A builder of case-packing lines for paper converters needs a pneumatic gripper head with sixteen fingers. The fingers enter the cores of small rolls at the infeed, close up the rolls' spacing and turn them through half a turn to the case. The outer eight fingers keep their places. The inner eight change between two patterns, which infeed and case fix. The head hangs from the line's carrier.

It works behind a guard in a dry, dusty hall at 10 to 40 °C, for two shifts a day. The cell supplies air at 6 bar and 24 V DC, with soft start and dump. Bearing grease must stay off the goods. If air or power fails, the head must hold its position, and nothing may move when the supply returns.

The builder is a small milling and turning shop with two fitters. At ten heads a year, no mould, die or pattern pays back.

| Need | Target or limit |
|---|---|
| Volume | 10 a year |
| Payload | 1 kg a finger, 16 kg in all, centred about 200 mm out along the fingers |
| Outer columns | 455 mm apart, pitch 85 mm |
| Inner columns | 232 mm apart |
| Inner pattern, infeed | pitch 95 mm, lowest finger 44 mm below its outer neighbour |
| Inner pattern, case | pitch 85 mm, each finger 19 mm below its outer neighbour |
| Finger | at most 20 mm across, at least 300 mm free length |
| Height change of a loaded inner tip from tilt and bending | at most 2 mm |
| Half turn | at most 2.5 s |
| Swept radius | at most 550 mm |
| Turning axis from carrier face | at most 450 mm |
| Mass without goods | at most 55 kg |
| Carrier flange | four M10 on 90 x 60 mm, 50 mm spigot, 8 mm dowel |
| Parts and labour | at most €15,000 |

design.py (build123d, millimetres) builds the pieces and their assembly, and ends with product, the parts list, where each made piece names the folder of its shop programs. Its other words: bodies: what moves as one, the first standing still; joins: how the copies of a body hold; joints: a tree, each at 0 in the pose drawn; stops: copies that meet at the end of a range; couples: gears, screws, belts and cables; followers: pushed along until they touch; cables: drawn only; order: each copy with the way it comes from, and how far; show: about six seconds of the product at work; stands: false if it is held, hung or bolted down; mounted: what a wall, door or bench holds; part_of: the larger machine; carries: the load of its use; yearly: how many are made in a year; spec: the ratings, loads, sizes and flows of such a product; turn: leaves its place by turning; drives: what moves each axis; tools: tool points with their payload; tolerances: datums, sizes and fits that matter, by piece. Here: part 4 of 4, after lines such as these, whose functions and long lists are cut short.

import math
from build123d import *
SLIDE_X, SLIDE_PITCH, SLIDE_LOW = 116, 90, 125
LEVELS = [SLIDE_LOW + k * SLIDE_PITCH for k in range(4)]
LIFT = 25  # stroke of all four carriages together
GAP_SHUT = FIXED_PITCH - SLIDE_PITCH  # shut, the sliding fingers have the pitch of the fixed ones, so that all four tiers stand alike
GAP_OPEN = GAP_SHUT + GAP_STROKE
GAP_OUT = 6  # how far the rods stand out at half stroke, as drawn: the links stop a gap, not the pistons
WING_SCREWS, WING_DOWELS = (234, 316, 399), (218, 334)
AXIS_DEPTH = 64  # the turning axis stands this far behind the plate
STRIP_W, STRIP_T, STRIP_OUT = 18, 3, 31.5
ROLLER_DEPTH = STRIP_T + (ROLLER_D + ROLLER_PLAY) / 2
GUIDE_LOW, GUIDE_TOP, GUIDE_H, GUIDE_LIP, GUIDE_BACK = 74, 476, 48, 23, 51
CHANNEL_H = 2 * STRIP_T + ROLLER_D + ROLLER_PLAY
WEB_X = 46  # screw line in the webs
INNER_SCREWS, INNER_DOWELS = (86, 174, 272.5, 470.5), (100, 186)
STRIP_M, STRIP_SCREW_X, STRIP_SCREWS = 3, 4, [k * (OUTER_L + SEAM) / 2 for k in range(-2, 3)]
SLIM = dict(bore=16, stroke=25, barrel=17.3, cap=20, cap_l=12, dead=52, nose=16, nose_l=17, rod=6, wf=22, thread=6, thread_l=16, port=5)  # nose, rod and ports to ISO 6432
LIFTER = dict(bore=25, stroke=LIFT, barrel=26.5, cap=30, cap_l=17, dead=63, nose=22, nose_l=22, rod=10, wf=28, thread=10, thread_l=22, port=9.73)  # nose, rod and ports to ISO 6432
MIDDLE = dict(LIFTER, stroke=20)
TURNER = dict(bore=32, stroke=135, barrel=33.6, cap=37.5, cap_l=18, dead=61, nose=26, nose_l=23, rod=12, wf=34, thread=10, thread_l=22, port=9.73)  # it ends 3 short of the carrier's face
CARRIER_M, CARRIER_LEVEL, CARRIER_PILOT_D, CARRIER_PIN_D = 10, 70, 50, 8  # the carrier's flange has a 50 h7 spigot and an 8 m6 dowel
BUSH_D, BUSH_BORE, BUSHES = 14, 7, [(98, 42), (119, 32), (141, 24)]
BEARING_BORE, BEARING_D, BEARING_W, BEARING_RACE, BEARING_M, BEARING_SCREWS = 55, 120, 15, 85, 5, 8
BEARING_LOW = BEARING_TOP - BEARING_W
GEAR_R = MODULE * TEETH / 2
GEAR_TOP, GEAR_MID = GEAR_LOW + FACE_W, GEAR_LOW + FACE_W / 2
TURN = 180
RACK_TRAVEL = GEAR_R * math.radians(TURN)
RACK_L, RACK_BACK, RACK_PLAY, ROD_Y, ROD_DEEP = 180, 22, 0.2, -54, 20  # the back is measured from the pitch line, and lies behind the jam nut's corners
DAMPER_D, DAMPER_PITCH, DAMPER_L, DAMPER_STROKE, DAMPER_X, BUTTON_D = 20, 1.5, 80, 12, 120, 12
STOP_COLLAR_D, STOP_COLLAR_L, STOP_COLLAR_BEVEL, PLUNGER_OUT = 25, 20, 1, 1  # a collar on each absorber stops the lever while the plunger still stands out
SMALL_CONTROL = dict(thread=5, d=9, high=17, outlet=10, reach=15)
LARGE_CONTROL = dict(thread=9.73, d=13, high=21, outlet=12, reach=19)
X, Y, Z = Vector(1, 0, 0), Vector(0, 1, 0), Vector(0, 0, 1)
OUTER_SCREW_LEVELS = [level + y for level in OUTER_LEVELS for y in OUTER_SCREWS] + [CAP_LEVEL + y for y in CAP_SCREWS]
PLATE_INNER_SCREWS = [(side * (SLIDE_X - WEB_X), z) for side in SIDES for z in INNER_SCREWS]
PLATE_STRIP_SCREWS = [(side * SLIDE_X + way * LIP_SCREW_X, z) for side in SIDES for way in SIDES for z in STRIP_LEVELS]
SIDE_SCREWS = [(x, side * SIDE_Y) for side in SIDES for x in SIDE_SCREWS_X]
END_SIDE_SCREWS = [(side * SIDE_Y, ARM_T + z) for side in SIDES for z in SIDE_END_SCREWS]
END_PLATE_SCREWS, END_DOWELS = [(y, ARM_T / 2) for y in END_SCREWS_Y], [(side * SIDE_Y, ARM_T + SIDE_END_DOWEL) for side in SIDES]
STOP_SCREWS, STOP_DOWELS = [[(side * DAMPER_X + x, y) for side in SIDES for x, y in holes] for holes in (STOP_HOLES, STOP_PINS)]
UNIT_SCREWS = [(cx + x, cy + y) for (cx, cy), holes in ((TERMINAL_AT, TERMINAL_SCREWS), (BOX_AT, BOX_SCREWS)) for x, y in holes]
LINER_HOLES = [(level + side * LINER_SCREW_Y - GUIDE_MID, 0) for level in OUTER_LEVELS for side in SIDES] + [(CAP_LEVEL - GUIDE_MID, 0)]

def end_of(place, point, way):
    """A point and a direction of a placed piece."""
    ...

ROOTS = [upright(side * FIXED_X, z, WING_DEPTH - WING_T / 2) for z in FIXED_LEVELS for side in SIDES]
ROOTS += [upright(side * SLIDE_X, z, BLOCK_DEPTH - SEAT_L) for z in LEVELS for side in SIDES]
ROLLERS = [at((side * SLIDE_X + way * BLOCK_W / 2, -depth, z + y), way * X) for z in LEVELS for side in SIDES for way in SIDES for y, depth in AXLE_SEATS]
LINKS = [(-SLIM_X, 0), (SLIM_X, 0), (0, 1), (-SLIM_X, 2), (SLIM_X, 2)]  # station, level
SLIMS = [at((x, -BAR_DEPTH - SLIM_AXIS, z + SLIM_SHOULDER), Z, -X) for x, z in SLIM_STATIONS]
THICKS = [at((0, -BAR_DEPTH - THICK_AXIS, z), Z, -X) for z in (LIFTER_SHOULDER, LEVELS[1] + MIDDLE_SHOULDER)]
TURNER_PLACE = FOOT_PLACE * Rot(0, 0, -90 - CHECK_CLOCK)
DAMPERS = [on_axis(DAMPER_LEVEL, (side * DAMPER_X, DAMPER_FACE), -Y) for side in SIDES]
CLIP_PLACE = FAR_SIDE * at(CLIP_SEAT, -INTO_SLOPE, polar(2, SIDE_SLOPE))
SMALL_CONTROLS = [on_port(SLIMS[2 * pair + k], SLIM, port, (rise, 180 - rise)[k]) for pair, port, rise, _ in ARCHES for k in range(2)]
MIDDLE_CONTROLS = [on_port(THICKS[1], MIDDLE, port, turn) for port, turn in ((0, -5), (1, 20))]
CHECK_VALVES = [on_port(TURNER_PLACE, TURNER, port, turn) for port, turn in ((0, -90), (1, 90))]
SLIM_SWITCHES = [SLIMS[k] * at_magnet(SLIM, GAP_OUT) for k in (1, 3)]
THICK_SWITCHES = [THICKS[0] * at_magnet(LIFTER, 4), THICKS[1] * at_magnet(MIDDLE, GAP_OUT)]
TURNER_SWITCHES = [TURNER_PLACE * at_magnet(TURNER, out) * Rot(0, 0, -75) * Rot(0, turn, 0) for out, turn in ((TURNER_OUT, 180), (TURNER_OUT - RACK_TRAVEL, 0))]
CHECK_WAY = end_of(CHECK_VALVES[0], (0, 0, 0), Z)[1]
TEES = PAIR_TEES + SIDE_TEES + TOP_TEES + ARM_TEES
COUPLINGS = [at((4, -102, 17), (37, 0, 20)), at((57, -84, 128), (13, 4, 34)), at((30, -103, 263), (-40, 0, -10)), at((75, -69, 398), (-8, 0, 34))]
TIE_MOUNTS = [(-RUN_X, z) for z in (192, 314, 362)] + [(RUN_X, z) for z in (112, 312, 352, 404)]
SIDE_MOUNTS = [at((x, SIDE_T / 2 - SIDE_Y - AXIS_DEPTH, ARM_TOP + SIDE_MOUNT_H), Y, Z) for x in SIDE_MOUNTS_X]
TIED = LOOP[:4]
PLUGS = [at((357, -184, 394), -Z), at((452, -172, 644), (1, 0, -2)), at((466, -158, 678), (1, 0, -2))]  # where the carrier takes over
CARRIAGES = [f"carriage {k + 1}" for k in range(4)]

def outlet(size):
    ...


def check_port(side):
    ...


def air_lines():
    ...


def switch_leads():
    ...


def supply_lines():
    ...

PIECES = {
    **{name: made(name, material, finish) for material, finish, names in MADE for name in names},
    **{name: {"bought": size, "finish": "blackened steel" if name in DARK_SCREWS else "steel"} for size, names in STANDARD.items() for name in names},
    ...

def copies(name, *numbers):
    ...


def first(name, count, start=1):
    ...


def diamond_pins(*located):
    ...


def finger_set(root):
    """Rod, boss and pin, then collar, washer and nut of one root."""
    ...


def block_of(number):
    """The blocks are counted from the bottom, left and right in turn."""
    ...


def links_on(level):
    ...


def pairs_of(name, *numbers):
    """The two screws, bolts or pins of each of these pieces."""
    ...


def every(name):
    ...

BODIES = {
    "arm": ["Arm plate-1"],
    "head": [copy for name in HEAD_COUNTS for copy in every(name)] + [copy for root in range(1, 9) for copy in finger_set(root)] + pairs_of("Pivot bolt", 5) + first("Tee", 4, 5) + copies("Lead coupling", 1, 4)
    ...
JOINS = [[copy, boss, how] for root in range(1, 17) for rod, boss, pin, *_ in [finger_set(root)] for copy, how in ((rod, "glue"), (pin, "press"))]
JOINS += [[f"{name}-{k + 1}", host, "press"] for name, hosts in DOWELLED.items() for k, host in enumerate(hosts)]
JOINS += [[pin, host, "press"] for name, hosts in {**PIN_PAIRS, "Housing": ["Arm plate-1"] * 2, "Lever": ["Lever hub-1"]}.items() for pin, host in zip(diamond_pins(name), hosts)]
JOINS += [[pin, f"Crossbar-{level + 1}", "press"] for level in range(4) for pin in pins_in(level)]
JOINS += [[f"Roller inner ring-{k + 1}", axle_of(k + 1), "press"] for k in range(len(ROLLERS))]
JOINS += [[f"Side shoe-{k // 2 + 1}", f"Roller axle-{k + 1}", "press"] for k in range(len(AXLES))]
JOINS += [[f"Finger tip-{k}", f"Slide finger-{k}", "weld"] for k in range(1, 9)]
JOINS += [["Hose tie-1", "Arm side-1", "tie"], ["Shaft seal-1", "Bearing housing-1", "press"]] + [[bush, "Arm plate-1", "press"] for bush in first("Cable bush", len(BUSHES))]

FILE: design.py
MOUNT_HOSTS = ["Left inner guide-1" if x < 0 else "Right inner guide-1" for x, _ in TIE_MOUNTS] + ["Arm side-1"] * len(SIDE_MOUNTS)
JOINS += [[f"Tie mount-{k + 1}", host, "glue"] for k, host in enumerate(MOUNT_HOSTS)]
SWITCHED = {"Slim switch": (SLIM_SWITCHES, copies("Slim cylinder", 2, 4)), "Thick switch": (THICK_SWITCHES, ["Lift cylinder-1", "Middle cylinder-1"]), "Turn switch": (TURNER_SWITCHES, ["Turn cylinder-1"] * 2)}
JOINS += [[f"{name} band-{k + 1}", barrel, "clamp"] for name, (_, barrels) in SWITCHED.items() for k, barrel in enumerate(barrels)]


def put(names, way=None, travel=60):
    names = [names] if isinstance(names, str) else names
    return {"put": names} if way is None else {"put": names, "from": [round(v, 4) for v in way], "travel": travel}


def group(name, *steps):
    return {"group": name, "steps": list(steps)}


def both_sides(names, travel=60, way=1):
    """The first half of the copies comes from the left, the second from the right."""
    half = len(names) // 2
    return [put(names[:half], -way * X, travel), put(names[half:], way * X, travel)]


def block_steps(number):
    outward = -X if number % 2 else X
    steps = [put(block_of(number)), put(pairs_of("Roller axle", number), outward, 80)]
    for way, rollers in ((-X, (4 * number - 3, 4 * number - 2)), (X, (4 * number - 1, 4 * number))):
        steps.append(put(copies("Roller shim", *rollers), way, 20))
        steps += [put([f"Roller inner ring-{k}", f"Roller outer ring-{k}"], way, 20) for k in rollers]
    return group(f"block {number}", *steps, put(pairs_of("Shoe shim", number), outward, 20), put(f"Side shoe-{number}", outward, 20))


def carriage_steps(level):
    steps = [put(f"Crossbar-{level + 1}"), *[put(f"@block {2 * level + k}", Y) for k in (1, 2)], put(pairs_of("Crossbar screw", level + 1), -Y)]
    if links_on(level):
        steps += [put(copies(name, *links_on(level)), way) for name, way in (("Link dowel", -Y), ("Stop link", Y), ("Link screw", Y))]
    return group(CARRIAGES[level], *steps)


def cylinder_steps(name, unit, flange_plate, nose_nut, rod_end, number, block_screws):
    """A cylinder gets its flange and rod block on the bench, and is then laid in from the rear."""
    bench = group(name, put(unit), put(flange_plate, Z), put(nose_nut, Z), *[put(copy, Z) for copy in rod_end])
    return [bench, put(f"@{name}", -Y, 100), *both_sides(pairs_of("Pivot bolt", number), 10), put(block_screws, -Y)]


def slim_steps(pair):
    both = (2 * pair + 1, 2 * pair + 2)
    steps = []
    for k in both:
        unit, rod_end = [f"Slim cylinder-{k}", f"Slim piston rod-{k}"], [f"Slim {name}-{k}" for name in ("jam nut", "rod washer", "rod block", "rod sleeve")]
        steps += [put(f"Slim bracket-{k}", -Y, 100), put(pairs_of("Bracket screw", k), -Y)]
        steps += cylinder_steps(f"slim drive {k}", unit, f"Slim flange-{k}", f"Slim nose nut-{k}", rod_end, k, pairs_of("Slim block screw", k))
    return steps


def thick_steps(k, name):
    unit, rod_end = [f"{name} cylinder-1", f"{name} piston rod-1"], [f"Thick {part}-{k}" for part in ("rod sleeve", "rod block", "jam nut")]
    return cylinder_steps(f"{name.lower()} drive", unit, f"Thick flange-{k}", f"Thick nose nut-{k}", rod_end, 4 + k, pairs_of("Thick block screw", k))


def finger_steps(root):
    rod, boss, pin, *rear = finger_set(root)
    bench = [put(rod), *[put(f"Finger tip-{root - 8}", Y)] * (root > 8), put(boss, -Y), put(pin, X)]
    return [group(f"finger {root}", *bench), put(f"@finger {root}", Y, 100), *[put(copy, -Y, 100) for copy in rear]]


def strip_screws(strip):
    return first("Strip screw", len(STRIP_SCREWS), (strip - 1) * len(STRIP_SCREWS) + 1)


def guide_screws(k, inner):
    """The screws of the left (1) or right (2) inner guide or outer rail."""
    count = len(INNER_SCREWS if inner else OUTER_SCREW_LEVELS)
    return first("Guide screw", count, (k - 1) * count + 1 + (0 if inner else len(PLATE_INNER_SCREWS)))


def outer_rail_steps(k, strip):
    """Strip and liner tie a side's two outer guides and their cap into one rail, which goes onto its dowels."""
    inward, screws = (X, -X)[k - 1], first("Liner screw", len(LINER_HOLES), (k - 1) * len(LINER_HOLES) + 1)
    bench = [put(f"Wear strip-{strip}"), put([*pairs_of("Outer guide", k), f"Guide cap-{k}"], -Y), put(strip_screws(strip), Y), put(f"Guide liner-{k}", inward), put(screws, inward)]
    return [group(f"outer rail {k}", *bench), put(f"@outer rail {k}", -Y, 140), put(guide_screws(k, False), Y)]


def inner_rail_steps(k, guide, strip):
    bench = [put(guide), put(f"Wear strip-{strip}", Y), put(strip_screws(strip), Y)]
    return [group(f"inner rail {k}", *bench), put(f"@inner rail {k}", -Y, 140), put(guide_screws(k, True), Y)]


SLIDE_STEPS = [block_steps(number) for number in range(1, 9)] + [carriage_steps(level) for level in range(4)]
HUB_STEPS = [put("Gear-1"), put("Hub dowel-1", Z), put("Spindle-1", Z), put("Top plate-1", -Z), put(every("Hub screw"), -Z)]
# The head is built lying on its plate. The carriages run into the outer rails one by one, and each link pin is pressed on an anvil that stands in a window of the plate
HEAD_STEPS = [
    put("Finger plate-1"), put(every("Cheek dowel") + every("Guide dowel") + every("Anchor dowel"), -Y), put(diamond_pins("Cheek", "Guide", "Anchor"), -Y),
    put(first("Wear strip", 4), -Y), put(first("Strip screw", len(PLATE_STRIP_SCREWS)), -Y),
    *outer_rail_steps(1, 5), *outer_rail_steps(2, 8), *[put(f"@{CARRIAGES[level]}", -Z, LEVELS[level] + SLIDE_PITCH) for level in (3, 2, 1, 0)], put(first("Link pin", len(LINKS)), -Y),
    put("Anchor-1", -Y, 140), put(every("Anchor washer"), -Y, 100), put(every("Anchor bolt"), -Y, 100),
    *thick_steps(1, "Lift"), *slim_steps(0), put("Thick bracket-1", -Y, 100), put(pairs_of("Bracket screw", 5), -Y), *thick_steps(2, "Middle"), *slim_steps(1),
    *inner_rail_steps(1, "Left inner guide-1", 6), *inner_rail_steps(2, "Right inner guide-1", 7),
    group("left side", put("Left cheek-1"), put(["Wing dowel-1", diamond_pins("Wing")[0]], -X), put("Wing-1", -X), put(first("Wing screw", len(WING_SCREWS)), X)),
    group("right side", put("Right cheek-1"), put(["Wing dowel-2", diamond_pins("Wing")[1]], X), put("Wing-2", X), put(every("Wing screw")[len(WING_SCREWS):], -X)),
    put("@left side", -Y, 140), put("@right side", -Y, 140), put(every("Cheek screw"), Y),
    group("hub", *HUB_STEPS), put("@hub", Z), put(["Top dowel-1", *diamond_pins("Top")], Z), put(every("Top screw"), Z),
    *[step for root in range(1, 17) for step in finger_steps(root)],
]
# Every screw goes in with medium-strength threadlocker. A strap wrench holds a finger while its locknut is tightened.
# A diamond pin is pressed in with its lands square to the line to its round partner.
ORDER = [
    put("Arm plate-1"), put(first("Side dowel", 2) + diamond_pins("Side"), Z), put(first("Arm side", 2), Z), put(first("Side screw", len(SIDE_SCREWS)), -Z),
    put(first("Tie mount", len(SIDE_MOUNTS), len(TIE_MOUNTS) + 1), Y, 30),
    put("End plate-1", X), put(first("End dowel", 2), X), put(first("End side screw", len(END_SIDE_SCREWS)) + first("End screw", len(END_PLATE_SCREWS)), X),
    put(first("Rack guide dowel", 2) + ["Foot dowel-1"] + diamond_pins("Housing", "Foot"), -Z), put("Bearing housing-1", Z, 120), put(first("Housing screw", 4), -Z),
    put("Shaft seal-1", Z, 120), put(["Bearing outer ring-1", "Bearing inner ring-1"], Z, 120), put(first("Outer ring screw", BEARING_SCREWS), Z),
    group("turn drive", put("Cylinder foot-1"), put(["Turn cylinder-1", "Turn piston rod-1"], X, 220), put("Turn nose nut-1", -X, 220), put("Rack jam nut-1", -X), put("Rack-1", -X), put("Rack guide-1", -Y)),
    put("@turn drive", -Z, 100), put(first("Foot screw", 2), -Z), put(first("Rack guide screw", 2), Z),
    put(first("Stop bar dowel", 2) + diamond_pins("Stop bar"), Z), put(first("Stop bar", 2), Z, 120), put(first("Stop bar screw", len(STOP_SCREWS)), Z),
    *[put([f"Shock absorber-{k}", f"Absorber plunger-{k}"], -Y, 40) for k in (1, 2)], put(first("Absorber nut", 2), -Y, 70),
    put(first("Stop collar nut", 2), -Y), put(first("Stop collar", 2), -Y),
    put(["Valve terminal-1", "Sensor box-1"], Z, 120), put(first("Unit screw", len(UNIT_SCREWS)), Z), put("Pressure switch-1", -X), put(first("Pressure switch screw", 2), -X),
    put(first("Cable bush", len(BUSHES)), -Z), put(first("Check valve", 2), CHECK_WAY),
    *SLIDE_STEPS, group("head", *HEAD_STEPS), put("@head", -Z, 100),
    group("pinned hub", put("Lever hub-1"), put(["Lever dowel-2", *diamond_pins("Lever")], Z)),
    put("Lever dowel-1", Z), put("@pinned hub", Z, 120), put("Stop lever-1", Z), put(every("Inner ring screw") + every("Lever screw"), Z, 80),
    put(first("Slim flow control", 8) + first("Lift flow control", 2) + first("Middle flow control", 2), -Y), put(every("Tie mount"), -Y),
    {"put": [band for name in SWITCHED for band in first(f"{name} band", 2)], "in_place": "wound"},
    *[put(f"{name}-{k + 1}", end_of(place, (0, 0, 0), Y)[1]) for name, (places, _) in SWITCHED.items() for k, place in enumerate(places)],
    put(first("Tee", len(TEES)), -Y), put(first("Lead coupling", len(COUPLINGS)), -Y), {"put": first("Cable tie", len(TIED)), "in_place": "tied"},
    *[put(copy, end_of(CLIP_PLACE, (0, 0, 0), Z)[1]) for copy in ("Bundle clip-1", "Clip washer-1", "Clip screw-1")], {"put": ["Hose tie-1"], "in_place": "tied"}, put(first("Supply plug", len(PLUGS)), -Z),
]


AIR_BAR, EFFICIENCY = 6, 0.9  # the seals take a tenth of a cylinder's force


def force(diameter):
    """Newtons of the air on a round face."""
    return AIR_BAR / 10 * math.pi * diameter**2 / 4


def drive(joint, cylinder_name, number, rated, peak, speed):
    return {"joint": joint, "by": [f"{cylinder_name} {part}-{number}" for part in ("cylinder", "piston rod")], "rated": round(EFFICIENCY * rated), "peak": round(peak), "speed": speed}


def slide(name, on, moves, point, way, low, high):
    return {"name": name, "type": "slide", "on": on, "moves": moves, "at": list(point), "axis": list(way), "range": [low, high]}


GAPS = ("lower gap", "middle gap", "upper gap")
THICK_PUSH, PAIR_PUSH = force(LIFTER["bore"]), 2 * force(SLIM["bore"])
TURN_BACK = force(TURNER["bore"]) * GEAR_R / 1000  # N m; the way out is the weaker, pulling stroke
TURN_OUT = TURN_BACK - force(TURNER["rod"]) * GEAR_R / 1000
FINGER_LOAD, LOAD_Y = 1, 200  # kg, and how far ahead of the plate it bears


def air_way(fitting_place, socket, cylinder_place, size):
    """From a fitting's socket into the room behind the piston."""
    room = (0, 0, size["cap_l"] - size["dead"] - size["stroke"] + GAP_OUT / 2)
    return {"of": "air", "bar": AIR_BAR, "in": list(end_of(fitting_place, Vector(socket[0]) - 2 * X, X)[0]), "out": list(end_of(cylinder_place, room, Z)[0]), "bore": 1.2}


CHANNEL_BAND, STRIP_BAND = 0.012, 0.004  # plus or minus, on each of the faces that set the rollers' play
GUIDE_WAYS = {"Right inner guide": (-1, GUIDE_LOW + 5), "Left inner guide": (1, GUIDE_LOW + 5), "Outer guide": (1, 10), "Guide cap": (1, 0)}  # side of the web, and a height at which it has a foot


def close_faces(band, *points):
    return {"features": [{"at": list(point), "place": band} for point in points]}


product = {
    "name": "Sixteen-finger pneumatic packaging head",
    "yearly": 10,
    "pieces": PIECES,
    "bodies": BODIES,
    "joins": JOINS,
    "joints": [
        {"name": "turn", "type": "hinge", "on": "arm", "moves": "head", "at": [0, -AXIS_DEPTH, BEARING_LOW], "axis": [0, 0, 1], "range": [0, TURN]},
        slide("rack", "arm", "rack", (0, ROD_Y - AXIS_DEPTH, GEAR_MID), X, 0, RACK_TRAVEL),
        slide("lift", "head", CARRIAGES[0], (0, -ROLLER_DEPTH, LEVELS[0]), Z, 0, LIFT),
        *[slide(gap, CARRIAGES[k], CARRIAGES[k + 1], (0, -ROLLER_DEPTH, LEVELS[k + 1]), Z, GAP_SHUT, GAP_OPEN) for k, gap in enumerate(GAPS)],
        *[{"name": f"roller {k + 1}", "type": "hinge", "on": CARRIAGES[k // 8], "moves": f"roller {k + 1}", "at": list(place.position), "axis": [1, 0, 0]} for k, place in enumerate(ROLLERS)],
        slide("near absorber", "arm", "near plunger", DAMPERS[0].position, -Y, 0, DAMPER_STROKE - PLUNGER_OUT),
        slide("far absorber", "arm", "far plunger", DAMPERS[1].position, -Y, PLUNGER_OUT - DAMPER_STROKE, 0),
    ],
    "couples": [{"follows": "rack", "drive": "turn", "ratio": RACK_TRAVEL / TURN, "between": ["Rack-1", "Gear-1"]}],
    "followers": [{"joint": f"{end} absorber", "between": [f"Absorber plunger-{k + 1}", "Stop lever-1"], "toward": 1} for k, end in enumerate(("near", "far"))],
    "stops": [
        *[{"joint": "turn", "at": angle, "between": ["Stop lever-1", f"Stop collar-{k + 1}"]} for k, angle in enumerate((0, TURN))],
        *[{"joint": "lift", "at": end, "between": ["Lift piston rod-1", "Lift cylinder-1"]} for end in (0, LIFT)],
        *[{"joint": gap, "at": end, "between": [f"{name}-{links_on(k)[0]}" for name in ("Link pin", "Stop link")]} for k, gap in enumerate(GAPS) for end in (GAP_SHUT, GAP_OPEN)],
    ],
    "drives": [
        drive("turn", "Turn", 1, TURN_OUT, TURN_BACK, 90),
        drive("lift", "Lift", 1, THICK_PUSH, THICK_PUSH, 100),
        drive("middle gap", "Middle", 1, THICK_PUSH, THICK_PUSH, 100),
        drive("lower gap", "Slim", 1, PAIR_PUSH, PAIR_PUSH, 100),
        drive("upper gap", "Slim", 3, PAIR_PUSH, PAIR_PUSH, 100),
    ],
    # Each of the sixteen fingers carries its own load, 16 kg in all
    "tools": [{"on": finger_set(k + 1)[0], "at": [root.position.X, LOAD_Y, root.position.Z], "payload_kg": FINGER_LOAD} for k, root in enumerate(ROOTS)],
    # Air: 6 bar from the carrier's soft-start and dump valve, by the black hose to the valve terminal; the pressure switch watches it.
    #   Each valve is 5/3 with its centre open to exhaust, so with no coil on, its piloted check valves shut and its cylinders stay where they are.
    #   Valve 1 turns the head, through a check valve on each port of the turn cylinder. Those of valves 2 and 3 are in the manifold, with a bleed button for service.
    #   Valve 2 feeds the lift and middle cylinders crosswise through two tees; valve 3 feeds the four slim cylinders through six.
    # 24 V DC, 0.2 A, from the cell's safety relay, by one grey trunk to the valve terminal: six coils of 1 W, three at most on at a time.
    #   The stop button, a blown fuse or a broken trunk centres all three valves, and nothing moves again until a coil is switched on. The button also dumps the supply.
    #   The trapped air is a spring: stopped at full speed, the loaded turn runs on some 25 degrees inside its own sweep.
    # 24 V DC, 0.1 A, from the cell's controller, by the other grey trunk to the sensor box, which returns eleven inputs from seven sockets:
    #   pressure switch (1), turn at 0 and 180 degrees (2, 4), and both ends of lift (5), lower gap (6), middle gap (7) and upper gap (8).
    # Both rails are fused at 1 A in the cell's cabinet, and the head works behind the cell's guard
    # The bundle hangs free between the tie mounts and its clip, and is long enough for the half turn; it is drawn as it hangs at 0 degrees
    "cables": air_lines() + switch_leads() + supply_lines(),
    "order": ORDER,
    # Open, the sliding tiers have an even pitch of 95 and enter the goods; shut and lifted, each stands 19 under its fixed fingers
    "show": [
        {"move": {gap: GAP_OPEN for gap in GAPS}, "seconds": 0.4},
        {"move": {"lower gap": GAP_SHUT, "upper gap": GAP_SHUT}, "seconds": 0.4},
        {"move": {"lift": LIFT, "middle gap": GAP_SHUT}, "seconds": 0.6},
        {"move": {"turn": TURN}, "seconds": 2},
        {"move": {"lift": 0, "middle gap": GAP_OPEN}, "seconds": 0.6},
        {"move": {"lower gap": GAP_OPEN, "upper gap": GAP_OPEN}, "seconds": 0.4},
        {"move": {"turn": 0}, "seconds": 2},
    ],
    "carries": [{"on": first("Fixed finger", 8) + first("Slide finger", 8), "newtons": 160 * FINGER_LOAD}],
    "tolerances": {
        **{name: close_faces(CHANNEL_BAND, (way * WEB_X, y, 0), (way * STRIP_OUT, y, CHANNEL_H)) for name, (way, y) in GUIDE_WAYS.items()},
        "Wear strip": close_faces(STRIP_BAND, (-STRIP_SCREW_X, 0, 0), (-STRIP_SCREW_X, 0, STRIP_T)),
    },
    "stands": False,
    "mounted": ["End plate-1"],
    "part_of": "case packer",
    "spec": {
        "grams": 50000,
        "volts": 24,
        "mates": [["End plate-1", f"M{CARRIER_M}"]],
        "flows": [
            air_way(SMALL_CONTROLS[2], outlet(SMALL_CONTROL), SLIMS[0], SLIM),
            air_way(MIDDLE_CONTROLS[1], outlet(LARGE_CONTROL), THICKS[1], MIDDLE),
            air_way(CHECK_VALVES[1], check_port(-1), TURNER_PLACE, TURNER),
        ],
        "loads": [{"on": f"{name}-1", "newtons": 10 * FINGER_LOAD, "way": [0, 0, -1]} for name in ("Fixed finger", "Slide finger")],
    },
}
